**Background**

A small studio films watch movements and other fine mechanisms in macro. The lens stays fixed, so the subject has to move. The studio needs a four-axis motion control table that raises the subject, shifts it across, shifts it forward and back, and turns it about the vertical. The operator steers live with two thumb-stick grips (3.3 V, I2C) and a USB game pad, all already owned. The studio builds one table for its own stage.

**Goals**

- Carry a 2 kg subject, centred on a round turning surface at least 180 mm across.
- Travel at least 180 mm in height and 90 mm in each horizontal direction, with endless turning.
- Reach 20 mm/s on the straight axes and 60 degrees/s in turning.
- Accept position commands no coarser than 0.02 mm and 0.01 degrees.
- Keep the subject at its height when power is lost.
- Cut power to every motor from one latching stop button, even if one power-switching contact has welded. Nothing may restart until reset.
- Let the electronics come out for repair without disturbing the axes.

**Constraints**

- Volume: one a year.
- Bench space: 700 x 520 mm, 650 mm high, in every position. Hand controls and loose leads don't count.
- Mass: at most 28 kg, for two people to carry.
- Subject holders screw into a 1/4-20 UNC thread at the centre of the turning surface.
- Supply: 230 V mains, at most 200 W. All exposed metal of the electrical housing and the frame must be earthed.
- Connections for the three hand controls and a camera trigger.
- Dry indoor studio, 15 to 30 °C.
- The maker is a jobbing machine shop. It will make no moulds or dies for a single table, and one fitter assembles it with hand tools.

# The design

## What the moving stack weighs

Macro filming shows sag and backlash long before anything breaks, so stiffness sets most sizes. I estimate 6.5 kg for everything that rises with the lift. With the 2 kg subject that is 8.5 x 9.81 = 83 N. The worst position is the platter fully forward, its centre 264 mm ahead of the lift screw.

## Which axis carries which

| Choice | Taken | Alternative | Why it loses |
|---|---|---|---|
| Turning axis | on top of both slides | under them | slide cables would wind up, and the slides would push the subject off its turning axis |
| Lift | column behind the subject | guide under the subject | 62 mm frame + 180 stroke + 138 guide span + 116 slides and platter = 496 mm when low, 676 mm when raised; the limit is 650 |
| Straight drives | Tr8 x 2 screw | 20-tooth GT2 belt | 40 mm a turn / 200 steps = 0.2 mm a step, and the load drops without power |
| | | ball screw | runs back under load, so the lift needs a brake |
| Turning drive | 9:1 belt | motor direct | the belt divides the motor's step error by nine |

From the bottom up, the order is lift, cross slide, reach slide, platter.

## A column held at two heights

The frame is 40 mm slotted profile: a 600 x 460 mm base and a 260 mm long box at the rear. End screws go into the profile cores and their heads sit in the neighbour's slot, so no corner brackets are needed. A 7 mm hole through the profile lets the key in.

The column is 160 x 40 mm profile, 372 mm long. The stack tips it with at most 83 N x 0.294 m = 24 N m. On its foot alone, that moment works on a 20 mm lever from screw to edge. I therefore also tie the column to the box 340 mm above its foot, where the tie takes 24 / 0.34 = about 71 N.

Two size 15 rails stand 120 mm apart, with ball blocks 96 mm apart in height. The moment there is at most 83 x 0.266 = 22 N m, or about 115 N per block against a 4.61 kN rating.

## Limiting the cantilever's dip

The shelf is 8 mm plate, 86 mm wide. Alone, with 20 N at 156 mm, it would dip FL³/3EI = 0.10 mm, ten full steps of a slide. Two gussets, 10 mm thick and 66 mm deep at the root, carry it instead.

## Screws that push, hold and may stall

All three screws have a 2 mm lead, so a 200-step motor moves 0.01 mm a step. I rate thrust at a third of holding torque and 30% efficiency.

- **Lift:** a NEMA 23 motor run at half current, 0.6 N m. 2π x 0.2 x 0.3 / 0.002 = 188 N, rated at 185 N, against 83 N of load.
- **Slides:** NEMA 17 motors of 0.42 N m give about 130 N each.

The fixed end decides the lift's current. If it creeps into a stop, the full 0.6 N m pushes 565 N into one angular contact bearing that bears about 660 N. Full current would double the push. A nut with less friction would also push harder, so the stall is to be tested. At 35% efficiency the push already reaches 660 N, and a stop met at speed adds the rotor's momentum. Both must be worked out before release, and the driver's current lowered or the stops cushioned if the bearing would be overloaded.

Each screw has a back-to-back 725A pair at the motor end and a floating 625 at the tail. A shim lets the pair stand slightly proud, so the cap clamps the outer rings. On the lift, the head block hooks over the column's end with two M8 screws in the cores, because slot nuts alone would hold a stall only by friction. The foot block, which is the lower stop, does rely on that friction, and the slides' 3 mm bearing caps take about 400 N in a stall; both are to be tested. Spring-loaded acetal nuts take up backlash. A hand wheel turns the lift with power off.

## One slide design, used twice

Both slides share the bed, bearing blocks, motor plate, screw and nut. Each bed has two size 12 rails against milled shoulders and two sets of mounting holes. The carriage meets the bearing bosses after 52 mm either way, 1.65 mm before a ball block would touch. With the platter fully forward, the cross slide's front rail carries at most 83 x (0.5 + 87 / 53) = 178 N, or 89 N per block against a 2.84 kN rating.

## Turning with little play

The 220 mm platter hides a 180-tooth pulley. A 20-tooth pulley on a flat 0.14 N m motor drives it, rated at 0.7 N m. Bringing a 2 kg disc of 110 mm radius to 60 degrees/s in 0.25 s takes ½ x 2 x 0.11² x 4.2 = 0.05 N m. At 1.0 N m peak the belt pulls 1.0 / 0.0573 = 17.5 N; six teeth bear about 26 N.

The spindle runs in two 6804 bearings. The inner spacer is faced 0.02 mm short of the measured gap to set the preload.

## Materials and what each process asks

| Pieces | Material | Process | Effect on shape |
|---|---|---|---|
| Rails, posts, column | 6063-T6 | sawn profile, drilled and tapped | square ends; joints use cores and slots |
| Carriages, shelf, gussets, beds, blocks, plates, nut holders, motor arm | 6061-T6 | milled plate | related seats share a set-up |
| Platter, spindle housing, pillars, hand wheel | 6061-T6 | turned | fits cut in one chucking |
| Large pulley | 6061-T6 | milled plate | tooth gaps drilled, then opened at the rim |
| Spindle, spacers | 303 stainless | turned, journal ground | spacers faced to measured length |
| Nut strips | S235 | laser-cut, tapped | flat bar |
| Enclosure | 5052-H32 | laser, brake, powder coat | inner radius equals thickness |
| Bearing caps, hanger shims | 5052-H32 | laser-cut | flat |
| Switch bracket, cable clamps | PA12 | nylon powder printing | no tooling |
| Deck | plywood | routed | holes for the key |
| Controller board | FR4 | etched | flat, on six standoffs |

Motors, guide rails, screws, nuts, bearings, belt, drivers and supply are bought.

## Electronics that leave in one piece

The enclosure hangs in the rear box on four screws. Unplugged, with those screws and the frame's earth lead off, it drops 72 mm and comes 8 mm forward. The stop button then passes under the top rail, and the closed box slides out between the near posts.

The stop button drops two relays whose contacts lie in series in the motor supply. A separate switch resets them. If both coils hung on one contact of the button and that failed to open, every motor would stay live. The button therefore has two normally closed contacts, one for each coil, which costs the controller board another pair of pins. The relays belong on that board, but neither they nor its other components are in the model yet; all must be chosen and laid out before it is etched. Motors draw at most 5.8 A x 24 V = 139 W.

Three motor cables hang in a loop from column to cantilever. None reaches the platter. Smaller plugs keep the grips and the camera trigger out of the 24 V sockets, and different pins keep them out of each other's.

## Building it

Clinch nuts, studs, standoffs and bearings need a press, and the spacers a lathe, which a fitter with hand tools lacks. The machinists therefore press the clinch parts into the enclosure's panels and the tail bearings into their blocks, face the spacers and build the spindle unit. What is left is screwed, riveted, glued, tapped in with a hammer or, for two inserts, melted in with a soldering iron.

The fitter builds the deck, frame and column, then the lift rails, screw and cantilever. Each slide is assembled on the bench and dowelled down. The spindle unit follows, then belt and platter, and last the wired enclosure.

## Check against the brief

| Target | Verdict |
|---|---|
| 2 kg, centred | met on thrust and guides; sag to be tested |
| Surface 180 mm, 1/4-20 thread | met: 220 mm, thread at the spindle's centre |
| Travel 180 / 90 / 90 mm, endless turn | met: 210 / 104 / 104 mm, endless |
| 20 mm/s, 60 degrees/s | to be tested; the screws turn at 600 rpm |
| Commands 0.02 mm, 0.01 degrees | met: 0.01 mm, and 360 / (200 x 256 x 9) = 0.0008 degrees |
| Holds height without power | to be tested; the 5.2 degree lead angle needs friction above about 0.09 |
| Stop despite a welded contact, reset | to be tested; two series relays, each coil on its own contact of the button |
| Electronics removable | met; the stop button passes 2 mm under the rail |
| One a year, no moulds or dies | met: every made piece is cut, bent, printed or etched |
| One fitter with hand tools | met: the machinists do the press and lathe work beforehand and hand the fitter a finished spindle unit |
| 700 x 520 x 650 mm | met: 634 x 460 x 580 mm with the platter fully forward |
| 28 kg | met by estimate: 24 kg |
| 230 V, 200 W | motor draw fits; total draw to be tested |
| Earthing | wires to every panel and the frame; continuity across the profile joints to be tested |
| Hand controls, trigger | met: two grip sockets, USB, trigger |
| 15 to 30 °C | to be tested; cooling is by vents only |

Weak spots still open: there are no encoders, so a lost step stays unseen until the axis homes again. The studio has yet to say whether homing before each take will do; if not, encoders must be added. The lift's stall load leaves its bearing little margin, so its current isn't final until the nut's efficiency is measured. The spindle bearings sit only 14 mm apart between centres, so an off-centre subject tilts the platter more than a centred one, which is all the brief asks for.

design.py (build123d, millimetres) builds the pieces and their assembly, and ends with product, the parts list, where each made piece names the folder of its shop programs. Its other words: bodies: what moves as one, the first standing still; joins: how the copies of a body hold; joints: a tree, each at 0 in the pose drawn; stops: copies that meet at the end of a range; couples: gears, screws, belts and cables; cables: drawn only; order: each copy with the way it comes from, and how far; show: about six seconds of the product at work; beside: lies by the product; carries: the load of its use; yearly: how many are made in a year; spec: the ratings, loads, sizes and flows of such a product; turn: leaves its place by turning; drives: what moves each axis; tools: tool points with their payload. Part 1 of 4:

FILE: design.py
"""Four-axis motion control table for macro filming: lift, cross slide, reach slide and turning platter."""

import math
from collections import namedtuple
from functools import cache

from build123d import *


LOW = (Align.CENTER, Align.CENTER, Align.MIN)
HIGH = (Align.CENTER, Align.CENTER, Align.MAX)


def both(v, about=0):
    return [about - v, about + v]


def grid(xs, ys):
    return [(x, y) for x in xs for y in ys]


def row(pitch, count, about=0):
    return [about + pitch * (k - (count - 1) / 2) for k in range(count)]


def circle(d, count, start=0):
    turns = [math.radians(start + 360 * k / count) for k in range(count)]
    return [(d / 2 * math.cos(t), d / 2 * math.sin(t)) for t in turns]


# ---------------------------------------------------------------- sizes: standard parts
PITCH = {3: 0.5, 4: 0.7, 5: 0.8, 6: 1, 8: 1.25}
CLEAR = {3: 3.4, 4: 4.5, 5: 5.5, 6: 6.6, 8: 9}
CBORE = {3: 6, 4: 8, 5: 10, 6: 11, 8: 15}
CSINK = {3: 6.8, 4: 9, 6: 13.5}
CAP_HEAD = {3: (5.5, 2.5), 4: (7, 3), 5: (8.5, 4), 6: (10, 5)}  # ISO 4762: head, key
BUTTON_HEAD = {3: (5.7, 2), 4: (7.6, 2.5), 5: (9.5, 3), 6: (10.5, 4), 8: (14, 5)}  # ISO 7380: head, key
CLINCH, CLINCH_BODY = {3: 4.2, 4: 5.4}, {3: (6.3, 1.5), 4: (7.9, 2)}  # self-clinching nuts: hole; across, height
HEX_NUT = {3: (5.5, 2.4), 4: (7, 3.2)}  # ISO 4032: across flats, height
PANEL_NUT = {6: (8, 2), 12: (14, 2), 16: (19, 2.5), 22: (26, 2.5)}
DOWEL, DOWEL_L, DOWEL_PRESS, DOWEL_SLIP, DOWEL_HOLE = 4, 12, 3.98, 4.03, 8  # ISO 2338
EDGE = 0.3  # lead-in and edge break

Guide = namedtuple("Guide", "length rail_w rail_h waist pitch height gap width block steel along across deep")
BIG_GUIDE = Guide(360, 15, 10, 12.6, 40, 16, 4, 32, 42.1, 26.7, 20, 25, 4)  # miniature rail, size 15
SMALL_GUIDE = Guide(200, 12, 8, 10, 25, 13, 3, 27, 34.7, 21.7, 15, 20, 3.5)  # miniature rail, size 12
RAIL_HOLE, RAIL_SINK, WIPER_T = 3.5, 4.5, 1.5

Motor = namedtuple("Motor", "side length holes hole deep pilot boss shaft out front cap rear corner")
LIFT_MOTOR = Motor(56.4, 56, 47.14, 5.1, 5, 38.1, 1.6, 6.35, 21, 5, 11, 12, 4)  # NEMA 23
SLIDE_MOTOR = Motor(42.3, 40, 31, 3, 4.5, 22, 2, 5, 24, 8, 8, 9, 4.5)  # NEMA 17
TURN_MOTOR = Motor(42.3, 20, 31, 3, 4.5, 22, 2, 5, 22, 5, 5, 6, 4.5)  # NEMA 17, flat
SHAFT_FLAT, SHAFT_FLAT_L, PILOT_PLAY = 0.5, 15, 0.1
MOTOR_PLUG = (16, 8, 8)

Bearing = namedtuple("Bearing", "bore outside width inner")
SCREW_BEARING = Bearing(5, 16, 5, 8.5)  # 625 at each screw's tail, a pair of 725A at its motor
SPINDLE_BEARING = Bearing(20, 32, 7, 23.8)  # 6804
JOURNAL_PRESS = 0.01  # k5 on the spindle; the lead screws' journals are h6
NIP = 0.04  # motor arm, head plate and bearing caps bear on the outer rings before they meet their housings

# ---------------------------------------------------------------- sizes: frame
PROFILE, PROFILE_R, CORE = 40, 4, 6.8  # slotted profile 40, slot 8, light
SLOT, SLOT_LIP, SLOT_NOSE, SLOT_ROOM, SLOT_DEEP, PROFILE_WALL, COLUMN_WALL = 8.2, 4.5, 13, 23, 13.5, 1.3, 1.6
BASE_L, BASE_W, BOX_L, POST_L, CAP_T = 600, 460, 260, 320, 3
FOOT_D, FOOT_H, DECK_T = 30, 4, 18
KEY_HOLE, END_THREAD = 7, 20  # the key reaches each end screw through the profile that holds its head
CROSS_L = BASE_W - 2 * PROFILE
SIDE_Y = (BASE_W - PROFILE) / 2
END_X = (BASE_L - PROFILE) / 2
BOX_X = (BASE_L - BOX_L) / 2
POST_X = both((BOX_L - PROFILE) / 2, BOX_X)
BASE_Z = FOOT_H + DECK_T + PROFILE / 2
BASE_TOP = BASE_Z + PROFILE / 2
TOP_Z = BASE_Z + PROFILE + POST_L
DECK_SCREWS = grid(row(240, 3), both(SIDE_Y))
FEET = grid(both(265), both(170))

# ---------------------------------------------------------------- sizes: screw drive, alike on all three straight axes
SCREW_D, LEAD = 8, 2  # Tr8 x 2
SCREW_SEAT, SCREW_SEAT_DEEP, SCREW_WAY = 15.99, 5.5, 13  # N7 seat of the tail bearing, sunk clear of the stop, and the hole behind each seat
PAIR_L = 2 * SCREW_BEARING.width
PAIR_SHIM = (15.9, 10, 0.2)  # DIN 988 10 x 16 under each pair, picked in steps of 0.05 until the outer ring stands 0.01 to 0.06 proud
PAIR_SEAT_DEEP = PAIR_SHIM[2] + PAIR_L - NIP
TAIL_L, COLLAR_D, COLLAR_T = 12, 8, 3  # the tail journal floats in its bearing; a collar lies on each side of the pair
LOCK_PITCH, LOCK_THREAD, SCREW_NUT = 0.5, (11.5, 16.5), (8, 2.5)  # M5 x 0.5, measured from the pair's foot, for an ISO 4035 nut
STUB_D, STUB_FLAT_L = 4, 18  # the screw's drive end
COUPLING_D, COUPLING_L, COUPLING_GRIP, COUPLING_SCREW = 19, 25, 8, 4
NUT_ENDS, NUT_W, NUT_SEAT, NUT_BELLY, NUT_R = (-14, 6), 23.9, 11, 8, 1  # the nut's holder
NUT_SCREWS, NUT_BORE, NUT_REGISTER, NUT_THREAD = grid([-8], both(8)), 9, (10.3, 5.5), 7
NUT_D, NUT_SPIGOT, NUT_FLANGE, NUT_HOLES = 10.2, 5, (24, 12.5, 4), grid(both(9), [0])  # spring-loaded Tr8 nut with a narrow flange
NUT_BARREL, NUT_DOG, NUT_SPRING, NUT_RIM = 14, (4, 1), (12.4, 10.4, 15), 3  # its spring is 30 long when free
GROOVE_W = 24  # locates the nut's holder under each carriage

# ---------------------------------------------------------------- sizes: lift
COLUMN_X, COLUMN_CELLS, COLUMN_L = 70, 4, 372
COLUMN_W = COLUMN_CELLS * PROFILE
COLUMN_FACE, COLUMN_TOP = COLUMN_X - PROFILE / 2, BASE_TOP + COLUMN_L
RAIL_Y, RAIL_Z = 1.5 * PROFILE, 244
DECK_KEY_D, DECK_KEYS = 12, grid(POST_X, both(SIDE_Y)) + grid([COLUMN_X], both(RAIL_Y))  # for the key to the feet of posts and column
STRIP_W, STRIP_T = 12, 4
LIFT_X, LIFT_SCREW_Z, LIFT_SCREW_L = 40, 77, 410
FOOT_BLOCK_Z, HEAD_BLOCK_Z, LIFT_BLOCK_T = 88, 418, 24
FOOT_BLOCK, HEAD_BLOCK = (10, 56), (18, 79)  # reach ahead of the screw, width
LIFT_BLOCK_BOLTS, LIFT_BLOCK_GRIP = grid(both(PROFILE / 2), [-8]), 10
LIFT_BACK = COLUMN_FACE - LIFT_X
HEAD_LIP_Z, HEAD_TIES = HEAD_BLOCK_Z - COLUMN_TOP, grid([LIFT_X - COLUMN_X], both(PROFILE / 2))  # a lip lies on the column's end, screwed into its cores
HEAD_TIE_SINK, HEAD_STEP = 4.5, (10, LIFT_BLOCK_T + HEAD_LIP_Z - CAP_T)  # the lip's rear edge is as low as the column's caps
HEAD_PLATE, HEAD_SCREWS, PLATE_R = (50, 94, 8), grid([0], both(30)), 6
PILLAR_D, PILLAR_L, PILLARS = 12, 58, grid(both(18), both(40))
LIFT_PLATE, PILLAR_SINK = (57, 94, 8), 3.5
WHEEL_D, WHEEL_L, WHEEL_RIM, WHEEL_HUB, WHEEL_BORE, WHEEL_SCREW, WHEEL_Z = 32, 26, 17, 20, STUB_D + 0.03, 21.5, 452
HEAD_PLATE_Z = HEAD_BLOCK_Z + LIFT_BLOCK_T
PILLAR_Z = HEAD_PLATE_Z + HEAD_PLATE[2]
LIFT_MOTOR_Z = PILLAR_Z + PILLAR_L + LIFT_PLATE[2]

CARRIAGE_W, CARRIAGE_H, CARRIAGE_T, CARRIAGE_Z, CORNER_R = 156, 144, 15, 138, 3
CARRIAGE_BACK = COLUMN_FACE - BIG_GUIDE.height
CARRIAGE_FRONT = CARRIAGE_BACK - CARRIAGE_T
CARRIAGE_GROOVE = NUT_SEAT - (LIFT_X - CARRIAGE_BACK)
BAY_W, BAY_H, POCKET_R = 72, 24, 6  # clears the foot block; its roof is the lower stop
CARRIAGE_POCKET, CARRIAGE_POCKETS = (62, 26, 10), grid(both(RAIL_Y), [0])  # lighten it between the ball blocks
LIFT_BLOCKS, LIFT_BLOCK_SINK, LIFT_NUT_Y = grid(both(RAIL_Y), both(48)), 6.5, -4
SHELF_L, SHELF_W, SHELF_T, SHELF_TOP = 227, 86, 8, 202
GUSSET_L, GUSSET_H, GUSSET_T, GUSSET_HEEL, GUSSET_TIP = 188, 66, 10, 19, 2
GUSSET_Y, GUSSET_TOP = (SHELF_W - GUSSET_T) / 2, SHELF_TOP - SHELF_T
GUSSET_BOLTS, GUSSET_DOWEL, GUSSET_SCREWS = (-12, -54), -33, (-30, -75, -120)
SHELF_BOLTS, BACK_SINK, ROOT_THREAD, EDGE_THREAD = both(22), 6, 13, 10

# ---------------------------------------------------------------- sizes: the two slides, x along each toward its motor
SLIDE_W, SLIDE_T, BED_Z, SLIDE_RAIL_Y, AXIS_Z = 84, 10, 8, 26.5, 14.5
STATION, STATION_T, SLIDE_END, NOTCH_X = 101, 10, 147, 91
SLIDE_NOSE = -STATION - STATION_T
BED_W = 2 * SLIDE_RAIL_Y + SMALL_GUIDE.rail_w
WING_T, WING_W, BOSS_R, WING_SCREW_Y = 9, BED_W - 0.1, 10, 22
THRUST_T, BEARING_CAP, CAP_HOLES = 12, (35, 9, 3), grid([-1], both(13))
SLIDE_SCREW_X, SLIDE_SCREW_L = -112, 240
TROUGH_W, TROUGH, NUT_WAY = 26, 2, 9.5  # clears the nut; ways for a key to the screws of the nut below
CROSS_PITCH, REACH_PITCH, OVERHANG, MOUNT_Y, MOUNT_SINK = 53, 40, 65, 16, 4.4
MOUNT_ROWS = both(CROSS_PITCH / 2) + both(REACH_PITCH / 2, OVERHANG)
MOTOR_PLATE, MOTOR_PLATE_Y = (46, 76, 6), 33.5
SLIDE_MOTOR_X = SLIDE_END + MOTOR_PLATE[2]
TABLE_T, TABLE_Z, TABLE_SINK = 8, BED_Z + SMALL_GUIDE.height, 5
TABLE_GROOVE = AXIS_Z + NUT_SEAT - TABLE_Z
SLIDE_H = TABLE_Z + TABLE_T
SLIDE_BLOCK_X = 30
SLIDE_BLOCKS = [(x, y) for y in both(SLIDE_RAIL_Y) for x in both(SLIDE_BLOCK_X)]
STOP_X, STOP_R, NUT_POCKET_L = 49, 3.5, 72  # the carriage's stop faces meet the bosses 1.65 before a ball block would touch
STROKE = STATION - STOP_X
CROSS_TABLE, REACH_TABLE = both(STOP_X), (-76, 86)
CROSS_X, REACH_AT = -137, 12
REACH_X = CROSS_X - OVERHANG

SENSOR, SENSOR_T, SENSOR_HOLES, SENSOR_FOOT, SENSOR_SPOT = 20, 6, both(6), 4.5, 10
SENSOR_X, SLIDE_CLIP_X, TABLE_CLIP = 85, 124, (70, 24)
BRACKET_L, BRACKET_W, BRACKET_T, BRACKET_FOOT, BRACKET_Z = 50, 22, 17, 20, 188
SENSOR_GAP, TONGUE, TONGUES = 1, (7.7, 6, 2), grid([0], both(8))  # to the lift's target; keys in the column's slot
LIFT_TARGET = 5  # the steel head of an M5 screw trips the switch in the lowest 7 mm of travel; the aluminium edge passes unseen, 6 away
LIFT_TARGET_AT = (BRACKET_Z - CARRIAGE_Z, CARRIAGE_T / 2)
LIFT_SENSOR_Y = CARRIAGE_W / 2 + LIFT_TARGET + SENSOR_GAP
BRACKET_REACH = COLUMN_X - CARRIAGE_BACK + CARRIAGE_T / 2 - SENSOR_SPOT
BRACKET_ARM = COLUMN_W / 2 + BRACKET_T - LIFT_SENSOR_Y - SENSOR_T
CLAMP, CLAMP_GROOVES, CLAMP_Z, GUSSET_CLAMP = (38, 14, 8.5), (-14, -8, 8, 14), 365, (-40, -24)
WASHER, BRACKET_SINK = (12, 6.4, 1.6), (13, 8.5)  # ISO 7089 M6 on each printed piece
CABLE_D, SWITCH_LEAD_D, SQUEEZE, LEAD_SLOPE = 5, 3, 0.5, 30  # each clamp squeezes its cables by a tenth
CLIP_W, CLIP_T, CLIP_BEND, CLIP_HOLE, CLIP_REACH, CLIP_LEGS = 10, 1.2, 1, 4.4, 8, 2.6  # nylon P-clips

# ---------------------------------------------------------------- sizes: rotary unit, z from the housing's foot
HUB_D, HUB_H, HUB_SEAT, HUB_PLAY, HUB_BOLT_D = 58, 31, 1, 0.1, 46
HUB_ROOM, HUB_ROOM_H, HUB_LIP, LOWER_BEARING_Z, SPACER_H = 39, 9, 29, 11, 7  # the room takes the lock nut's socket
UPPER_BEARING_Z = LOWER_BEARING_Z + SPINDLE_BEARING.width + SPACER_H
SHOULDER_Z = UPPER_BEARING_Z + SPINDLE_BEARING.width
PRELOAD = 0.02  # the inner spacer is faced so much shorter than the gap measured with the bearings' play taken up: about 60 N
REGISTER = SHOULDER_Z - HUB_H - NIP
SHOULDER_D, RING_H, RING_PLAY, LOCK_NUT = 23.5, 3, 0.1, (32, 6)  # KM4
SPINDLE_END, SPINDLE_THREAD, RELIEF_D, RELIEF_W = 1.5, 7, 18.5, 2  # M20 x 1
FLANGE_D, FLANGE_Z, FLANGE_T, SPIGOT_D, SPIGOT_PLAY = 38, 38, 6, 16, 0.04  # the housing's screws pass the flange
HOLDER_D, HOLDER_PITCH, HOLDER_DEEP = 6.35, 1.27, 10  # 1/4-20 UNC for the subject's holder
ARM_T, ARM_W, ARM_L, ARM_TURN, TENSION = 4, 42, 113, 218, 3
BELT_PITCH, BELT_W, BELT_TEETH, BELT_BACK, BELT_LAND = 2, 6, 205, 0.376, 0.254  # GT2
BELT_TOOTH = ((0.216, 0.706), (0.481, 0.471), (0.62, 0))
BIG_TEETH, SMALL_TEETH, CENTRES = 180, 20, 90.2  # the belt wraps 111 degrees of the small pulley, 6.2 teeth
BIG_R, SMALL_R = (n * BELT_PITCH / (2 * math.pi) for n in (BIG_TEETH, SMALL_TEETH))
PULLEY_Z, PULLEY_T, TOOTH_GAP, TOOTH_DEEP = FLANGE_Z + FLANGE_T, 10, 1.3, 0.75
PINION_D, PINION_HUB, PINION_FACE, PINION_L, PINION_Z = 16, 7, 7, 16, 37
TARGET_R = 37  # home target under the pulley
PULLEY_WINDOW, PULLEY_WINDOWS = 24, circle(2 * TARGET_R, 6, 30)  # lighten it
PLATTER_D, PLATTER_H = 220, 17
PLATTER_T, PLATTER_RIM, PLATTER_SCREWS = 5, 5, circle(30, 4, 45)
PLATTER_TOP = PULLEY_Z + PULLEY_T + PLATTER_T

# ---------------------------------------------------------------- sizes: enclosure; places on the front wall are across and up from its middle
SHEET, LID_T = 1.5, 2  # the lid takes a blow on the stop button; every bend's inner radius is one thickness
HANGER_SHIM, TRAY_PLAY, LOOSE_HOLE = (90, 30, 1), 0.2, 4.2  # these take up the scatter of saw and brake
CASE_X, CASE_D, CASE_W, CASE_H = 150, 109, CROSS_L - 2 * HANGER_SHIM[2], 260
CASE_TOP = TOP_Z + PROFILE / 2
CASE_Z, CASE_FLOOR = CASE_TOP - CASE_H / 2, CASE_TOP - CASE_H
Tray = namedtuple("Tray", "length width thick walls")  # walls: by the angle that each faces, its height and its outward flange
WRAP = Tray(CASE_W, CASE_H, SHEET, {0: (CASE_D, 0), 180: (CASE_D, 0)})
FLOOR = Tray(CASE_D - SHEET, CASE_W - 2 * (SHEET + TRAY_PLAY), SHEET, {0: (20, 0), 90: (16, 0), 180: (16, 0), 270: (16, 0)})
LID = Tray(FLOOR.length, FLOOR.width, LID_T, {0: (58, 0), 90: (32, 0), 180: (16, 0), 270: (32, 0)})
HOOD_POST, HOOD_POSTS = (5.5, 45, 6), grid((-110, 0), [-70])  # hexagon standoffs hold the edges that have no flange: across, length, thread
HOOD_D, HOOD_AT = HOOD_POST[1] + SHEET, (-50, 6)
HOOD = Tray(274, 166, SHEET, {0: (HOOD_D, 16), 90: (HOOD_D, 16), 180: (HOOD_D, 0), 270: (HOOD_D, 0)})
HOOD_SCREWS = grid(row(110, 3), [HOOD.width / 2 + 9]) + grid([HOOD.length / 2 + 9], (-65, 20))
VENT_L, VENT_W, VENT_TURN, VENTS = 30, 3, 34, row(13.5, 9, 14)
DRAUGHT_L, DRAUGHT_VENTS, DRAUGHT_UP = 22, row(12, 18), 63  # air enters at the hood's bottom and leaves high in its face; its top is shut
COVER_W, COVER_H, COVER_SCREW_Y, COVER_SCREW_H = CASE_W - 2, 219, row(165, 3), (11, 210)
COVER_VENTS = grid(row(14, 20), both(62))
RIVET_D, RIVET_HOLE, RIVET_H, RIVET_Y, RIVET_X = 3.2, 3.3, 9, row(160, 3), (16, 97)
HANGER_X = (22, 88)  # behind the front wall
STANDOFF_D, STANDOFF_L = 4.2, 10
SUPPLY, SUPPLY_AT, SUPPLY_HOLES, SUPPLY_STEP = (215, 115, 30), (-70, 6), grid(both(75), both(25)), 17
SUPPLY_TERMINALS, TERMINAL_H = row(9.5, 9, -11.75), 19.5
GROMMET_D, GROMMETS = 16, ((62, -42), (62, -14))  # mains, 24 V
DRIVER, DRIVER_BODY, DRIVER_BASE, DRIVER_HOLES = (86, 55, 21), 70, 2, both(39.5)
DRIVER_PLUGS, DRIVER_PLUG_L = ((-20, 16), (14, 26)), 11  # signals; supply and motor: place, width
DRIVERS = grid(row(88, 4), [64])
BOARD, BOARD_AT, BOARD_HOLES, BOARD_HOLE = (160, 80, 1.6), (-60, -47), grid(row(75, 3), both(35)), 3.2
HEADERS = {  # middles of the board's keyed headers
    "supply": (70, 16), "stop": (-70, 16), "reset": (-70, 4), "trigger": (-12, -33), "usb": (-48, -8),
    **{f"grip {k}": (x, -33) for k, x in enumerate((-58, -40))},
    **{f"home {k}": (x, -33) for k, x in enumerate(row(14, 4, 37))},
    **{f"step {k}": (x, 33) for k, x in enumerate(row(14, 4, -37))},
    **{f"power {k}": (x, 32) for k, x in enumerate(row(14, 4, 37))},
}
WRAP_EARTHS, FRAME_EARTH_Z = ((140, -70), (110, -92), (170, -5), (165, -95)), 290  # the last stud looks outward, for the frame
FLOOR_EARTH, HOOD_EARTH, LID_EARTH, COVER_EARTH = (25, 140), (112, 0), (20, -170), (165, 0)
LUG_T, SPRING_WASHER, CONTACT_WASHER = 0.75, (7.6, 4.6, 0.9), (18, 6.4, 1.4)
INLET, INLET_AT = (27.5, 47.5), (-50, 55)  # IEC 60320 C14 in the far wall: up, behind the front
STOP_AT, STOP_HOLE, STOP_D, STOP_HEAD, STOP_COLLAR, STOP_RISE = (226, -100), 22.3, 22, (39, 19), (29, 11), 30
RESET_AT, RESET_HOLE = (248, -172), 6.2
SOCKET_X, SOCKET_PLAY, USB_D, USB_HOLE = 175, 0.2, 22, 22.3  # USB-A in an M22 body
Connector = namedtuple("Connector", "thread flange seat front back cups bore pins")  # shell and pins keep each kind of lead out of the others' sockets
AXIS_GX = Connector(16, 19, 2.5, 11.5, 7.5, 12, 13.2, [(0, 0), *circle(7.6, 6)])  # GX16-7
GRIP_GX = Connector(12, 15, 2, 9.5, 6.5, 10, 9.6, circle(5.4, 4, 45))  # GX12-4
TRIGGER_GX = GRIP_GX._replace(pins=circle(5.4, 2))  # GX12-2
GRIP_Y, TRIGGER_Y = (-160, -130), -100
AXIS_Y, USB_Y = (-55, -25, 5, 35), 70  # lift, cross, reach, turn
PLUG_L, USB_PLUG_L = 52, 28
TRAY_X = CASE_X + SHEET + FLOOR.length / 2

# ---------------------------------------------------------------- sizes: hand controls
GRIP_SECTIONS = ((12, 36, 32, 0), (35, 40, 36, 1), (60, 38, 34, 2), (85, 34, 32, 2))  # along, wide, thick, raised
GRIP_BUTT, GRIP_HEAD, GRIP_HEAD_AT = (42, 33, 14), (39, 33), 84
PAD_BODY, PAD_POD, PAD_POD_X, PAD_STICK = (100, 50, 26), 54, 48, (24, -22)
PAD_HORN = ((-5, 52, -4, 23, 14), (-28, 58, -8, 21, 18), (-50, 63, -12, 18, 17), (-64, 66, -14, 14, 14), (-71, 67, -15, 6, 6))  # down, out, back, half width, half depth


# ---------------------------------------------------------------- features
def top(z):
    return Plane.XY.offset(z)


def sunk(face, points, d, depth, out=1):
    """Flat-bottomed holes from a face; out = -1 where the face looks against its plane's normal."""
    with Locations(face):
        with Locations(*points):
            Cylinder(d / 2, depth, align=HIGH if out > 0 else LOW, mode=Mode.SUBTRACT)


def tapped(face, points, size, depth, out=1):
    """Blind threads, drilled three pitches deeper."""
    sunk(face, points, size, depth, out)
    sunk(face, points, size - PITCH[size], depth + 3 * PITCH[size], out)


def countersunk(face, points, size):
    with Locations(face):
        with Locations(*points):
            CounterSinkHole(CLEAR[size] / 2, CSINK[size] / 2, counter_sink_angle=90)


def rims(part, d, z):
    """The round edges of that diameter at that height."""
    return [e for e in part.edges().filter_by(GeomType.CIRCLE) if abs(2 * e.radius - d) < 0.001 and abs(e.arc_center.Z - z) < 0.001]


def around(centres, pattern):
    return [(x + u, y + v) for x, y in centres for u, v in pattern]


def motor_holes(motor):
    return grid(both(motor.holes / 2), both(motor.holes / 2))


def rail_holes(guide):
    return row(guide.pitch, guide.length // guide.pitch)


def block_holes(guide):
    return grid(both(guide.along / 2), both(guide.across / 2))


# ---------------------------------------------------------------- frame
@cache
def profile_section(cells):
    skin = PROFILE_WALL if cells == 1 else COLUMN_WALL
    half, web = PROFILE / 2, skin / math.sqrt(2)
    floor, room = half - SLOT_DEEP, SLOT_ROOM / 2
    side = [(SLOT / 2 + 1, half), (SLOT / 2, half - 1), (SLOT / 2, half - SLOT_LIP), (SLOT_NOSE / 2, half - SLOT_LIP),
            (SLOT_NOSE / 2, half - skin), (room, half - skin), (room, room + web), (floor - web, floor)]
    quarter = [(half - floor, floor - web), (half - floor - web, floor - web), (half - room - skin, room + skin - web), (half - room - skin, half - skin)]
    upper = quarter + [(-x, y) for x, y in reversed(quarter)]
    middles = row(PROFILE, cells)
    slots = [Location((x, 0), turn) for x in middles for turn in (0, 180)] + [Location((middles[0], 0), 90), Location((middles[-1], 0), -90)]
    void = half - skin - room - skin
    with BuildSketch() as section:
        RectangleRounded(cells * PROFILE, PROFILE, PROFILE_R)
        with Locations(*slots):
            Polygon(*reversed(side), *[(-x, y) for x, y in side], align=None, mode=Mode.SUBTRACT)
        with Locations(*grid(middles, [0])):
            Circle(CORE / 2, mode=Mode.SUBTRACT)
        with GridLocations(cells * PROFILE - 2 * skin - void, PROFILE - 2 * skin - void, 2, 2):
            RectangleRounded(void, void, PROFILE_R - skin - 0.4, mode=Mode.SUBTRACT)
        if cells > 1:
            with GridLocations(PROFILE, 0, cells - 1, 1):
                Polygon(*upper, *[(-x, -y) for x, y in upper], align=None, mode=Mode.SUBTRACT)
    return section.sketch


def profile(length, cells=1, upright=(), across=(), hangers=(), threads=()):
    """A length of profile along x: key holes along z and y, ways for screws that bear on a slot's floor, and M8 in the cores named by end and y."""
    with BuildPart() as bar:
        extrude(Plane.YZ.offset(-length / 2) * profile_section(cells), amount=length, dir=(1, 0, 0))
        above, beside = top(PROFILE / 2), Plane.XZ.offset(PROFILE / 2)
        for face, places, d in ((above, upright, KEY_HOLE), (beside, across, KEY_HOLE), (beside, hangers, CLEAR[4])):
            if places:
                sunk(face, grid(places, [0]), d, PROFILE)
        for end, y in threads:
            sunk(Plane.YZ.offset(end * length / 2), [(y, 0)], 8, END_THREAD, end)
    return bar.part


BOTH_ENDS = grid((-1, 1), [0])
BASE_RAIL = dict(length=BASE_L - 2 * CAP_T, upright=POST_X, across=(-END_X, COLUMN_X, END_X))
TOP_RAIL = dict(length=BOX_L - 2 * CAP_T, upright=[x - BOX_X for x in POST_X], across=(COLUMN_X + PROFILE - BOX_X, END_X - BOX_X),
                hangers=[CASE_X + x - BOX_X for x in HANGER_X])
CROSS_RAIL = dict(length=CROSS_L, threads=BOTH_ENDS)
COLUMN_RAIL = dict(length=CROSS_L, upright=both(RAIL_Y), threads=BOTH_ENDS)
POST = dict(length=POST_L, threads=BOTH_ENDS)
COLUMN = dict(length=COLUMN_L, cells=COLUMN_CELLS, threads=grid([-1], both(RAIL_Y)) + [(1, y) for _, y in HEAD_TIES])


def make_base_rail():
    return profile(**BASE_RAIL)


def make_top_rail():
    return profile(**TOP_RAIL)


def make_cross_rail():
    return profile(**CROSS_RAIL)


def make_column_rail():
    return profile(**COLUMN_RAIL)


def make_post():
    return profile(**POST)


def make_column():
    return profile(**COLUMN)


def make_deck():
    with BuildPart() as deck:
        with BuildSketch():
            RectangleRounded(BASE_L, BASE_W, CORNER_R)
        extrude(amount=DECK_T)
        countersunk(top(DECK_T), DECK_SCREWS, 6)  # this face lies downward
        sunk(top(DECK_T), DECK_KEYS, DECK_KEY_D, DECK_T)
    return deck.part


# ---------------------------------------------------------------- lift
def make_nut_strip():
    with BuildPart() as strip:
        Box(BIG_GUIDE.length, STRIP_W, STRIP_T)
        sunk(top(STRIP_T / 2), grid(rail_holes(BIG_GUIDE), [0]), 3, STRIP_T)
    return strip.part


def tail_seat(block, thick):
    """Seat for a 625 bearing in the face z = 0."""
    sunk(top(0), [(0, 0)], SCREW_SEAT, SCREW_SEAT_DEEP)
    sunk(top(0), [(0, 0)], SCREW_WAY, thick)
    chamfer(rims(block, SCREW_SEAT, 0), EDGE)


def pair_seat(block, thick):
    """H7 seat for a shim and two 725A bearings, back to back, in the face toward the motor."""
    sunk(top(-thick), [(0, 0)], SCREW_BEARING.outside, PAIR_SEAT_DEEP, -1)
    sunk(top(0), [(0, 0)], SCREW_WAY, thick)
    chamfer(rims(block, SCREW_BEARING.outside, -thick), EDGE)


def lift_block_outline(reach, width, lip=0):
    with BuildSketch() as outline:
        with Locations(((reach - LIFT_BACK - lip) / 2, 0)):
            RectangleRounded(reach + LIFT_BACK + lip, width, 1)
    return outline.sketch


def lift_block(reach, width, lip=0):
    with BuildPart() as block:
        extrude(lift_block_outline(reach, width, lip), amount=-LIFT_BLOCK_T)
        sunk(Plane.YZ.offset(reach), LIFT_BLOCK_BOLTS, CLEAR[6], reach + LIFT_BACK)
        sunk(Plane.YZ.offset(reach), LIFT_BLOCK_BOLTS, CBORE[6], reach + LIFT_BACK - LIFT_BLOCK_GRIP)
    return block.part


def make_foot_block():
    with BuildPart() as block:
        add(lift_block(*FOOT_BLOCK))
        tail_seat(block, LIFT_BLOCK_T)
    return block.part


def make_head_block():
    """Lies upside down in the product, hooked over the column's end."""
    width, (step, drop) = HEAD_BLOCK[1], HEAD_STEP
    with BuildPart() as block:
        add(lift_block(*HEAD_BLOCK, PROFILE))
        with Locations((LIFT_X - COLUMN_X, 0)):
            Box(PROFILE, width, -HEAD_LIP_Z, align=HIGH, mode=Mode.SUBTRACT)
        with Locations((step / 2 - LIFT_BACK - PROFILE, 0, -LIFT_BLOCK_T)):
            Box(step, width, drop, align=LOW, mode=Mode.SUBTRACT)
        pair_seat(block, LIFT_BLOCK_T)
        tapped(top(-LIFT_BLOCK_T), HEAD_SCREWS, 5, EDGE_THREAD, -1)
        sunk(top(-LIFT_BLOCK_T), HEAD_TIES, CLEAR[8], LIFT_BLOCK_T, -1)
        sunk(top(-LIFT_BLOCK_T), HEAD_TIES, CBORE[8], HEAD_TIE_SINK, -1)
    return block.part


def make_head_plate():
    length, width, thick = HEAD_PLATE
    with BuildPart() as plate:
        with BuildSketch():
            RectangleRounded(length, width, PLATE_R)
            Circle(SCREW_WAY / 2, mode=Mode.SUBTRACT)
        extrude(amount=thick)
        sunk(top(thick), HEAD_SCREWS, CLEAR[5], thick)
        sunk(top(thick), PILLARS, 5, thick)
    return plate.part


def make_pillar():
    with BuildPart() as pillar:
        Cylinder(PILLAR_D / 2, PILLAR_L, align=LOW)
        chamfer(pillar.edges().filter_by(GeomType.CIRCLE), EDGE)
        Hole(CLEAR[5] / 2)
    return pillar.part


def make_lift_motor_plate():
    length, width, thick = LIFT_PLATE
    with BuildPart() as plate:
        with BuildSketch():
            RectangleRounded(length, width, PLATE_R)
            Circle((LIFT_MOTOR.pilot + PILOT_PLAY) / 2, mode=Mode.SUBTRACT)  # NEMA 23 face
        extrude(amount=thick)
        chamfer(rims(plate, LIFT_MOTOR.pilot + PILOT_PLAY, thick), EDGE)
        sunk(top(thick), PILLARS, CLEAR[5], thick)
        sunk(top(thick), PILLARS, CBORE[5], PILLAR_SINK)
        sunk(top(thick), motor_holes(LIFT_MOTOR), 5, thick)
    return plate.part


def make_hand_wheel():
    with BuildPart() as wheel:
        Cylinder(WHEEL_D / 2, WHEEL_RIM, align=LOW)
        Cylinder(WHEEL_HUB / 2, WHEEL_L, align=LOW)
        chamfer(rims(wheel, WHEEL_D, 0) + rims(wheel, WHEEL_D, WHEEL_RIM) + rims(wheel, WHEEL_HUB, WHEEL_L), EDGE)
        Hole(WHEEL_BORE / 2)
        chamfer(rims(wheel, WHEEL_BORE, 0), EDGE)
        sunk(Plane.YZ.offset(WHEEL_HUB / 2), [(0, WHEEL_SCREW)], 3, WHEEL_HUB / 2)
    return wheel.part


LIFT_BLOCK_HOLES = around(LIFT_BLOCKS, [(y, x) for x, y in block_holes(BIG_GUIDE)])
LIFT_NUT_HOLES = [(y, LIFT_NUT_Y - x) for x, y in NUT_SCREWS]
BACK_GUSSET_HOLES = grid(both(GUSSET_Y), [GUSSET_TOP - CARRIAGE_Z + v for v in GUSSET_BOLTS])
BACK_DOWEL_HOLES = grid(both(GUSSET_Y), [GUSSET_TOP - CARRIAGE_Z + GUSSET_DOWEL])
BACK_SHELF_HOLES = grid(SHELF_BOLTS, [SHELF_TOP - SHELF_T / 2 - CARRIAGE_Z])


def make_lift_carriage():
    with BuildPart() as plate:
        with BuildSketch():
            RectangleRounded(CARRIAGE_W, CARRIAGE_H, CORNER_R)
        extrude(amount=CARRIAGE_T)
        with BuildSketch():
            Rectangle(GROOVE_W, 2 * CARRIAGE_H)
            with Locations((0, -CARRIAGE_H / 2)):
                RectangleRounded(BAY_W, 2 * BAY_H, POCKET_R)
        extrude(amount=CARRIAGE_GROOVE, mode=Mode.SUBTRACT)
        with BuildSketch():
            with Locations(*CARRIAGE_POCKETS):
                SlotOverall(*CARRIAGE_POCKET[:2], rotation=90)
        extrude(amount=CARRIAGE_POCKET[2], mode=Mode.SUBTRACT)
        sunk(top(CARRIAGE_T), LIFT_BLOCK_HOLES, CLEAR[3], CARRIAGE_T)
        sunk(top(CARRIAGE_T), LIFT_BLOCK_HOLES, CBORE[3], LIFT_BLOCK_SINK)
        countersunk(top(CARRIAGE_T), LIFT_NUT_HOLES, 4)
        for points, size in ((BACK_GUSSET_HOLES, 5), (BACK_SHELF_HOLES, 4)):
            sunk(top(0), points, CLEAR[size], CARRIAGE_T, -1)
            sunk(top(0), points, CBORE[size], BACK_SINK, -1)
        sunk(top(CARRIAGE_T), BACK_DOWEL_HOLES, DOWEL_PRESS, CARRIAGE_T)
        tapped(Plane.YZ.offset(CARRIAGE_W / 2), [LIFT_TARGET_AT], LIFT_TARGET, EDGE_THREAD)
    return plate.part


SHELF_MOUNTS = grid(both(MOUNT_Y, CROSS_X - CARRIAGE_FRONT), both(CROSS_PITCH / 2))
SHELF_DOWELS = grid([CROSS_X - CARRIAGE_FRONT], both(CROSS_PITCH / 2))
SHELF_SCREWS = grid(GUSSET_SCREWS, both(GUSSET_Y))


def make_shelf():
    with BuildPart() as shelf:
        with BuildSketch() as outline:
            Rectangle(SHELF_L, SHELF_W, align=(Align.MAX, Align.CENTER))
            fillet(outline.vertices().group_by(Axis.X)[0], CORNER_R)
        extrude(amount=SHELF_T)
        countersunk(top(SHELF_T), SHELF_SCREWS, 4)
        sunk(top(SHELF_T), SHELF_MOUNTS, 4, SHELF_T)
        sunk(top(SHELF_T), SHELF_DOWELS, DOWEL_PRESS, SHELF_T)
        tapped(Plane.YZ, grid(SHELF_BOLTS, [SHELF_T / 2]), 4, ROOT_THREAD)
    return shelf.part


def make_near_gusset():
    with BuildPart() as gusset:
        with BuildSketch():
            Polygon((0, 0), (-GUSSET_L, 0), (-GUSSET_L, -GUSSET_TIP), (-GUSSET_HEEL, -GUSSET_H), (0, -GUSSET_H), align=None)
        extrude(amount=GUSSET_T)
        tapped(Plane.YZ, grid(GUSSET_BOLTS, [GUSSET_T / 2]), 5, ROOT_THREAD)
        sunk(Plane.YZ, [(GUSSET_DOWEL, GUSSET_T / 2)], DOWEL_SLIP, DOWEL_HOLE)
        tapped(Plane.XZ, grid(GUSSET_SCREWS, [GUSSET_T / 2]), 4, EDGE_THREAD, -1)
    return gusset.part


def make_far_gusset():
    with BuildPart() as gusset:
        add(make_near_gusset())
        sunk(top(GUSSET_T), [GUSSET_CLAMP], 6, GUSSET_T)  # for the cable clamp
    return gusset.part


def make_nut_holder():
    start, end = NUT_ENDS
    face = Plane.YZ.offset(end)
    with BuildPart() as holder:
        with BuildSketch(top(-NUT_BELLY)):
            with Locations(((start + end) / 2, 0)):
                RectangleRounded(end - start, NUT_W, NUT_R)
        extrude(amount=NUT_BELLY + NUT_SEAT)
        sunk(face, [(0, 0)], NUT_BORE, end - start)
        sunk(face, [(0, 0)], *NUT_REGISTER)
        chamfer(holder.faces().sort_by(Axis.X)[-1].inner_wires()[0].edges(), EDGE)
        tapped(face, NUT_HOLES, 3, NUT_THREAD)
        sunk(top(NUT_SEAT), NUT_SCREWS, 4, NUT_BELLY + NUT_SEAT)
    return holder.part


def make_switch_bracket():
    with BuildPart() as bracket:
        with BuildSketch():
            with Locations(((BRACKET_FOOT - BRACKET_L) / 2, 0)):
                RectangleRounded(BRACKET_L, BRACKET_W, CORNER_R)
        extrude(amount=-BRACKET_ARM)
        with BuildSketch():
            RectangleRounded(BRACKET_FOOT, BRACKET_W, CORNER_R)
        extrude(amount=-BRACKET_T)
        with Locations(*[(x, y, -BRACKET_T) for x, y in TONGUES]):
            Box(*TONGUE, align=HIGH)
        Hole(CLEAR[6] / 2)
        sunk(top(0), [(0, 0)], *BRACKET_SINK)
        sunk(top(0), grid([-BRACKET_REACH], SENSOR_HOLES), 4, BRACKET_T)  # M3 heat-set inserts
    return bracket.part


def make_cable_clamp():
    length, width, thick = CLAMP
    with BuildPart() as clamp:
        with BuildSketch():
            RectangleRounded(length, width, 1)
            Circle(CLEAR[6] / 2, mode=Mode.SUBTRACT)
        extrude(amount=thick)
        with BuildSketch(Plane.XZ):
            with Locations(*grid(CLAMP_GROOVES, [0])):
                SlotOverall(2 * (CABLE_D - SQUEEZE), CABLE_D, rotation=90)
        extrude(amount=width, both=True, mode=Mode.SUBTRACT)
    return clamp.part


# ---------------------------------------------------------------- slides
BED_RAIL_HOLES = [(x, y) for y in both(SLIDE_RAIL_Y) for x in rail_holes(SMALL_GUIDE)]
BED_WING_HOLES = grid(both(STATION + STATION_T / 2), both(WING_SCREW_Y))
BED_MOUNTS = grid(MOUNT_ROWS, both(MOUNT_Y))
BED_NUT_WAYS = [(OVERHANG + y, x) for x, y in NUT_SCREWS]
BED_END_HOLES = grid(both(MOTOR_PLATE_Y), [BED_Z / 2])
BED_SENSOR_HOLES = grid([SENSOR_X + u for u in SENSOR_HOLES], [SENSOR_FOOT])
BED_CLIP_HOLE = (SLIDE_CLIP_X, SLIDE_T / 2)
BED_END_THREAD, BED_SIDE_THREAD = 12, 7


def make_slide_base():
    length = SLIDE_END - SLIDE_NOSE
    with BuildPart() as base:
        with BuildSketch():
            with Locations((SLIDE_NOSE + length / 2, 0)):
                RectangleRounded(length, SLIDE_W, CORNER_R)
            with Locations(*grid(both(NOTCH_X + length / 2), [0])):  # room for bosses and coupling
                RectangleRounded(length, TROUGH_W, POCKET_R, mode=Mode.SUBTRACT)
        extrude(amount=SLIDE_T)
        with BuildSketch(top(BED_Z)):  # the rails lie against the bed's shoulders
            Rectangle(2 * length, BED_W)
        extrude(amount=SLIDE_T, mode=Mode.SUBTRACT)
        with BuildSketch(top(BED_Z)):
            Rectangle(2 * length, TROUGH_W)
        extrude(amount=-TROUGH, mode=Mode.SUBTRACT)
        sunk(top(BED_Z), BED_NUT_WAYS, NUT_WAY, BED_Z)
        sunk(top(BED_Z), BED_RAIL_HOLES, 3, BED_Z)
        sunk(top(BED_Z), BED_WING_HOLES, 4, BED_Z)
        sunk(top(BED_Z), BED_MOUNTS, CLEAR[4], BED_Z)
        sunk(top(BED_Z), BED_MOUNTS, CBORE[4], MOUNT_SINK)
        sunk(top(BED_Z), grid(MOUNT_ROWS, [0]), DOWEL_SLIP, BED_Z)
        tapped(Plane.YZ.offset(SLIDE_END), BED_END_HOLES, 4, BED_END_THREAD)
        for side in (-1, 1):
            tapped(Plane.XZ.offset(side * SLIDE_W / 2), BED_SENSOR_HOLES, 3, BED_SIDE_THREAD, side)
            tapped(Plane.XZ.offset(side * SLIDE_W / 2), [BED_CLIP_HOLE], 4, BED_SIDE_THREAD, side)
    return base.part


WING_HOLES = grid(both(WING_SCREW_Y), [-STATION_T / 2])
WING_TOP = BED_Z + WING_T - AXIS_Z


def winged_block(thick):
    with BuildPart() as block:
        with BuildSketch() as outline:
            with Locations((WING_TOP - WING_T / 2, 0)):
                Rectangle(WING_T, WING_W)
            Circle(BOSS_R)
            fillet([v for v in outline.vertices() if 1 < abs(v.Y) < BOSS_R], 3.5)
        extrude(amount=-thick)
        sunk(Plane.YZ.offset(WING_TOP), WING_HOLES, CLEAR[4], WING_T)
    return block.part


def make_bearing_block():
    with BuildPart() as block:
        add(winged_block(STATION_T))
        tail_seat(block, STATION_T)
    return block.part


def make_thrust_block():
    with BuildPart() as block:
        add(winged_block(THRUST_T))
        pair_seat(block, THRUST_T)
        sunk(top(0), CAP_HOLES, 3, THRUST_T)
    return block.part


def make_bearing_cap():
    length, width, thick = BEARING_CAP
    with BuildPart() as cap:
        with BuildSketch() as outline:
            with Locations((CAP_HOLES[0][0], 0)):
                SlotOverall(length, width, rotation=90)
            Circle(BOSS_R)
            fillet([v for v in outline.vertices() if 1 < abs(v.Y) < BOSS_R], 2)
            Circle(SCREW_WAY / 2, mode=Mode.SUBTRACT)
        extrude(amount=thick)
        sunk(top(thick), CAP_HOLES, CLEAR[3], thick)
    return cap.part


MOTOR_PLATE_HOLES = grid([BED_Z / 2 - AXIS_Z], both(MOTOR_PLATE_Y))


def make_slide_motor_plate():
    height, width, thick = MOTOR_PLATE
    with BuildPart() as plate:
        with BuildSketch():
            RectangleRounded(height, width, CORNER_R)
            Circle((SLIDE_MOTOR.pilot + PILOT_PLAY) / 2, mode=Mode.SUBTRACT)  # NEMA 17 face
        extrude(amount=thick)
        chamfer(rims(plate, SLIDE_MOTOR.pilot + PILOT_PLAY, 0), EDGE)
        countersunk(top(thick), motor_holes(SLIDE_MOTOR), 3)
        sunk(top(thick), MOTOR_PLATE_HOLES, CLEAR[4], thick)
    return plate.part


TABLE_HOLES = around(SLIDE_BLOCKS, block_holes(SMALL_GUIDE))
TABLE_MOUNTS = grid(both(MOUNT_Y), both(REACH_PITCH / 2))
TABLE_DOWELS = grid([0], both(REACH_PITCH / 2))
HUB_BOLTS = circle(HUB_BOLT_D, 4, 45)
TABLE_HUB = (SLIDE_BLOCK_X, 0)


def slide_carriage(start, end):
    with BuildPart() as plate:
        with BuildSketch():
            with Locations(((start + end) / 2, 0)):
                RectangleRounded(end - start, SLIDE_W, CORNER_R)
        extrude(amount=TABLE_T)
        with BuildSketch():
            RectangleRounded(NUT_POCKET_L, GROOVE_W, POCKET_R)
            with Locations(*grid(both(STOP_X + STROKE / 2), [0])):  # what overhangs the stop faces passes over the bosses
                RectangleRounded(STROKE, GROOVE_W, STOP_R)
        extrude(amount=TABLE_GROOVE, mode=Mode.SUBTRACT)
        sunk(top(TABLE_T), TABLE_HOLES, CLEAR[3], TABLE_T)
        sunk(top(TABLE_T), TABLE_HOLES, CBORE[3], TABLE_SINK)
        countersunk(top(TABLE_T), NUT_SCREWS, 4)
    return plate.part


def make_cross_carriage():
    with BuildPart() as plate:
        add(slide_carriage(*CROSS_TABLE))
        sunk(top(TABLE_T), TABLE_MOUNTS, 4, TABLE_T)
        sunk(top(TABLE_T), TABLE_DOWELS, DOWEL_PRESS, TABLE_T)
    return plate.part


def make_reach_carriage():
    with BuildPart() as plate:
        add(slide_carriage(*REACH_TABLE))
        sunk(top(TABLE_T), [TABLE_HUB], HUB_D + HUB_PLAY, HUB_SEAT)
        with Locations((*TABLE_HUB, TABLE_T)):  # lead-in, clear of the counterbores
            Cone((HUB_D + HUB_PLAY) / 2, (HUB_D + HUB_PLAY) / 2 + EDGE, EDGE, align=HIGH, mode=Mode.SUBTRACT)
        sunk(top(TABLE_T), around([TABLE_HUB], HUB_BOLTS) + [TABLE_CLIP], 4, TABLE_T)
    return plate.part


# ---------------------------------------------------------------- rotary unit
def make_spindle_housing():
    with BuildPart() as housing:
        Cylinder(HUB_D / 2, HUB_H, align=LOW)
        Hole(HUB_LIP / 2)
        sunk(top(HUB_H), [(0, 0)], SPINDLE_BEARING.outside, HUB_H - LOWER_BEARING_Z)  # H7 for two 6804
        sunk(top(0), [(0, 0)], HUB_ROOM, HUB_ROOM_H, -1)
        chamfer(rims(housing, HUB_D, 0) + rims(housing, HUB_D, HUB_H) + rims(housing, SPINDLE_BEARING.outside, HUB_H), EDGE)
        sunk(top(HUB_H), HUB_BOLTS, CLEAR[4], HUB_H)
    return housing.part


def ring(outside, bore, height):
    with BuildPart() as part:
        Cylinder(outside / 2, height, align=LOW)
        Hole(bore / 2)
    return part.part


BEARING_SPACER = (SPINDLE_BEARING.outside - RING_PLAY, HUB_LIP, SPACER_H)  # faced to the measured rings, housing and arm, so that the arm has its nip
INNER_SPACER = (SHOULDER_D, SPINDLE_BEARING.bore + RING_PLAY, SPACER_H - PRELOAD)
PRELOAD_RING = (SHOULDER_D, SPINDLE_BEARING.bore + RING_PLAY, RING_H)


def make_bearing_spacer():
    return ring(*BEARING_SPACER)


def make_inner_spacer():
    """The lock nut clamps both inner rings solid through it, so that its force passes no ball."""
    return ring(*INNER_SPACER)


def make_preload_ring():
    return ring(*PRELOAD_RING)


SPIGOT_TOP = PLATTER_TOP - 0.2
HOLDER_DRILL, HOLDER_DRILLED = 5.1, HOLDER_DEEP + 4


def make_spindle():
    spigot = SPIGOT_D - SPIGOT_PLAY
    relief = SPINDLE_END + SPINDLE_THREAD
    steps = ((SPINDLE_BEARING.bore, SPINDLE_END, relief), (RELIEF_D, relief, relief + RELIEF_W), (SPINDLE_BEARING.bore + JOURNAL_PRESS, relief + RELIEF_W, SHOULDER_Z),
             (SHOULDER_D, SHOULDER_Z, FLANGE_Z), (FLANGE_D, FLANGE_Z, PULLEY_Z), (spigot, PULLEY_Z, SPIGOT_TOP))
    with BuildPart() as spindle:
        with BuildSketch(Plane.XZ):
            Polygon((0, SPINDLE_END), *[(d / 2, z) for d, low, high in steps for z in (low, high)], (0, SPIGOT_TOP), align=None)
        revolve(axis=Axis.Z)
        chamfer(rims(spindle, SPINDLE_BEARING.bore, SPINDLE_END), 2 * EDGE)
        chamfer(rims(spindle, spigot, SPIGOT_TOP), EDGE)
        sunk(top(PULLEY_Z), PLATTER_SCREWS, 4, FLANGE_T)
        sunk(top(SPIGOT_TOP), [(0, 0)], HOLDER_D, HOLDER_DEEP)
        sunk(top(SPIGOT_TOP), [(0, 0)], HOLDER_DRILL, HOLDER_DRILLED)
    return spindle.part


ARM_BOLTS, ARM_SINK = circle(HUB_BOLT_D, 4, 45 - ARM_TURN), 1.5
ARM_SENSOR_HOLES = grid([TARGET_R + SENSOR_SPOT], SENSOR_HOLES)
ARM_MOTOR_HOLES = around([(CENTRES, 0)], motor_holes(TURN_MOTOR))


def make_motor_arm():
    """Centred on the upper bearing, whose outer ring it clamps. The motor slides in slots to tension the belt."""
    with BuildPart() as arm:
        with BuildSketch() as outline:
            Circle(HUB_D / 2)
            Rectangle(ARM_L, ARM_W, align=(Align.MIN, Align.CENTER))
            fillet([v for v in outline.vertices() if v.X > 1], POCKET_R)
            with Locations((CENTRES, 0)):
                SlotCenterToCenter(TENSION, TURN_MOTOR.pilot + 2 * PILOT_PLAY, mode=Mode.SUBTRACT)  # NEMA 17 face
            with Locations(*ARM_MOTOR_HOLES):
                SlotCenterToCenter(TENSION, CLEAR[3], mode=Mode.SUBTRACT)
            Circle(HUB_LIP / 2, mode=Mode.SUBTRACT)
        extrude(amount=ARM_T)
        sunk(top(0), [(0, 0)], SPINDLE_BEARING.outside + HUB_PLAY, REGISTER, -1)
        chamfer(rims(arm, SPINDLE_BEARING.outside + HUB_PLAY, 0), EDGE)
        sunk(top(ARM_T), ARM_BOLTS, CLEAR[4], ARM_T)
        sunk(top(ARM_T), ARM_BOLTS, CBORE[4], ARM_SINK)
        sunk(top(ARM_T), ARM_SENSOR_HOLES, 3, ARM_T)
    return arm.part


BELT_LEAN = math.asin((BIG_R - SMALL_R) / CENTRES)
BELT_RUN = CENTRES * math.cos(BELT_LEAN)
PULLEY_R = BIG_R - BELT_LAND
GAP_R = PULLEY_R - TOOTH_DEEP + TOOTH_GAP / 2


def toothed(pitch_r, teeth):
    """GT2 pulley outline."""
    with BuildSketch() as outline:
        Circle(pitch_r - BELT_LAND)
        with PolarLocations(pitch_r - BELT_LAND - TOOTH_DEEP + TOOTH_GAP / 2, teeth):
            Circle(TOOTH_GAP / 2, mode=Mode.SUBTRACT)
    return outline.sketch


def make_large_pulley():
    with BuildPart() as pulley:
        extrude(toothed(BIG_R, BIG_TEETH), amount=PULLEY_T)
        Hole(SPIGOT_D / 2)
        chamfer(rims(pulley, SPIGOT_D, 0), EDGE)
        sunk(top(PULLEY_T), PLATTER_SCREWS, CLEAR[4], PULLEY_T)
        sunk(top(PULLEY_T), [(TARGET_R, 0)], 4, PULLEY_T)
        sunk(top(PULLEY_T), PULLEY_WINDOWS, PULLEY_WINDOW, PULLEY_T)
    return pulley.part

def make_platter():
    with BuildPart() as platter:
        Cylinder(PLATTER_D / 2, PLATTER_H, align=HIGH)
        sunk(top(-PLATTER_H), [(0, 0)], PLATTER_D - 2 * PLATTER_RIM, PLATTER_H - PLATTER_T, -1)
        Hole(SPIGOT_D / 2)
        chamfer(rims(platter, PLATTER_D, 0) + rims(platter, PLATTER_D, -PLATTER_H) + rims(platter, SPIGOT_D, -PLATTER_T), EDGE)
        countersunk(top(0), PLATTER_SCREWS, 4)
    return platter.part


# ---------------------------------------------------------------- enclosure
def wall(tray, turn):
    """The outer face of a tray's wall: x runs along it, anticlockwise, and y up from the tray's underside."""
    return Plane(Rot(0, 0, turn) * Plane.YZ.offset((tray.width if turn % 180 else tray.length) / 2).location)


def flat_size(tray):
    """Length and width of a tray's base between its bends."""
    bend = 4 * tray.thick
    return tray.length - bend * (0 in tray.walls), tray.width - bend * (90 in tray.walls)


def wall_section(thick, height, flange):
    """A bent wall, x outward from its outer face."""
    big = 2 * thick
    with BuildSketch() as section:
        rim = [(0, height - thick), (flange, height - thick), (flange, height)] if flange else [(0, height)]
        Polygon((-2 * big, 0), (0, 0), *rim, (-thick, height), (-thick, thick), (-2 * big, thick), align=None)
        bends = [((0, 0), big), ((-thick, thick), thick)] + ([((0, height - thick), thick), ((-thick, height), big)] if flange else [])
        for corner, radius in bends:
            fillet(section.vertices().sort_by_distance((*corner, 0))[0], radius)
    return section.sketch


def folded(tray):
    length, width = flat_size(tray)
    with BuildPart() as sheet:
        Box(length, width, tray.thick, align=LOW)
        for turn, sizes in tray.walls.items():
            face, span = wall(tray, turn), length if turn % 180 else width
            start = Plane(face.origin + face.x_dir * span / 2, x_dir=face.z_dir, z_dir=-face.x_dir)
            extrude(start * wall_section(tray.thick, *sizes), amount=span, dir=start.z_dir)
    return sheet.part


def on_tray(x):
    """From behind the front wall's face to the floor's and the lid's own x."""
    return CASE_X + x - TRAY_X


FLOOR_RIVETS, LID_RIVETS = (grid(RIVET_Y, [up]) for up in both(CASE_H / 2 - RIVET_H))  # each pair of holes is drilled through together
DRIVER_STUDS = around(DRIVERS, grid(DRIVER_HOLES, [0]))
STANDOFFS = around([BOARD_AT], BOARD_HOLES)
HOOD_NUTS = around([HOOD_AT], HOOD_SCREWS + HOOD_POSTS)
SUPPLY_SCREWS = around([SUPPLY_AT], SUPPLY_HOLES)


def make_case_wrap():
    with BuildPart() as wrap:
        add(folded(WRAP))
        for points, d in ((FLOOR_RIVETS + LID_RIVETS, RIVET_HOLE), (DRIVER_STUDS, 3), (WRAP_EARTHS, 4), (STANDOFFS, STANDOFF_D),
                          (HOOD_NUTS, CLINCH[3]), (SUPPLY_SCREWS, CLEAR[4]), (GROMMETS, GROMMET_D)):
            sunk(top(SHEET), points, d, SHEET)
        for turn, up in ((0, 1), (180, -1)):
            sunk(wall(WRAP, turn), grid([up * (RIVET_H - CASE_H / 2)], RIVET_X), RIVET_HOLE, SHEET)
            sunk(wall(WRAP, turn), grid([up * (TOP_Z - CASE_Z)], HANGER_X), CLEAR[4], SHEET)
        with BuildSketch(wall(WRAP, 0)):
            with Locations(INLET_AT):
                RectangleRounded(*INLET, 1.5, rotation=90)
        extrude(amount=-SHEET, mode=Mode.SUBTRACT)
    return wrap.part


def make_case_floor():
    with BuildPart() as floor:
        add(folded(FLOOR))
        for gx, ys in ((AXIS_GX, AXIS_Y), (GRIP_GX, GRIP_Y), (TRIGGER_GX, [TRIGGER_Y])):
            sunk(top(SHEET), grid([SOCKET_X - TRAY_X], ys), gx.thread + SOCKET_PLAY, SHEET)
        sunk(top(SHEET), [(SOCKET_X - TRAY_X, USB_Y)], USB_HOLE, SHEET)
        sunk(top(SHEET), [FLOOR_EARTH], 4, SHEET)
        sunk(wall(FLOOR, 180), grid(RIVET_Y, [RIVET_H]), RIVET_HOLE, SHEET)
        sunk(wall(FLOOR, 0), grid(COVER_SCREW_Y, COVER_SCREW_H[:1]), CLINCH[3], SHEET)
        for turn, way in ((90, -1), (270, 1)):
            sunk(wall(FLOOR, turn), [(way * on_tray(x), RIVET_H) for x in RIVET_X], RIVET_HOLE, SHEET)
    return floor.part


def make_case_lid():
    """Lies upside down in the product."""
    with BuildPart() as lid:
        add(folded(LID))
        for (x, y), d in ((STOP_AT, STOP_HOLE), (RESET_AT, RESET_HOLE)):
            sunk(top(LID_T), [(x - TRAY_X, -y)], d, LID_T)
        sunk(top(LID_T), [LID_EARTH], 4, LID_T)
        sunk(wall(LID, 180), grid(RIVET_Y, [RIVET_H]), RIVET_HOLE, LID_T)
        sunk(wall(LID, 0), grid(COVER_SCREW_Y, [CASE_H - COVER_SCREW_H[1]]), CLINCH[3], LID_T)
        for turn, way in ((90, -1), (270, 1)):
            sunk(wall(LID, turn), [(way * on_tray(x), PROFILE / 2) for x in HANGER_X], CLINCH[4], LID_T)
    return lid.part


def make_hanger_shim():
    """Drops over two hanger screws, between the enclosure and a top rail."""
    length, height, thick = HANGER_SHIM
    with BuildPart() as shim:
        with BuildSketch():
            RectangleRounded(length, height, CORNER_R)
            with Locations(*grid(row(HANGER_X[1] - HANGER_X[0], 2), [-height / 2])):
                SlotCenterToCenter(height, CLEAR[5], rotation=90, mode=Mode.SUBTRACT)
        extrude(amount=thick)
    return shim.part


COVER_SCREWS = [(y, h - COVER_H / 2) for h in COVER_SCREW_H for y in COVER_SCREW_Y]


def make_rear_cover():
    with BuildPart() as cover:
        with BuildSketch():
            RectangleRounded(COVER_W, COVER_H, CORNER_R)
            with Locations(*COVER_VENTS):
                SlotOverall(VENT_L, VENT_W, rotation=90, mode=Mode.SUBTRACT)
        extrude(amount=SHEET)
        sunk(top(SHEET), COVER_SCREWS, LOOSE_HOLE, SHEET)
        sunk(top(SHEET), [COVER_EARTH], 4, SHEET)
    return cover.part


def make_supply_hood():
    with BuildPart() as hood:
        add(folded(HOOD))
        for turn, up in ((0, 1), (180, -1)):
            with BuildSketch(wall(HOOD, turn)):
                with Locations(*[(up * v, HOOD_D / 2) for v in VENTS]):
                    SlotOverall(VENT_L, VENT_W, rotation=90 - up * VENT_TURN)
            extrude(amount=-SHEET, mode=Mode.SUBTRACT)
        for face, up in ((wall(HOOD, 270), HOOD_D / 2), (top(SHEET), DRAUGHT_UP)):
            with BuildSketch(face):
                with Locations(*grid(DRAUGHT_VENTS, [up])):
                    SlotOverall(DRAUGHT_L, VENT_W, rotation=90)
            extrude(amount=-SHEET, mode=Mode.SUBTRACT)
        sunk(top(HOOD_D), HOOD_SCREWS, LOOSE_HOLE, SHEET)
        sunk(top(SHEET), HOOD_POSTS, CLEAR[3], SHEET)
        sunk(top(SHEET), [HOOD_EARTH], 4, SHEET)
    return hood.part


def make_controller_board():
    length, width, thick = BOARD
    with BuildPart() as board:
        Box(length, width, thick, align=LOW)
        sunk(top(thick), BOARD_HOLES, BOARD_HOLE, thick)
    return board.part
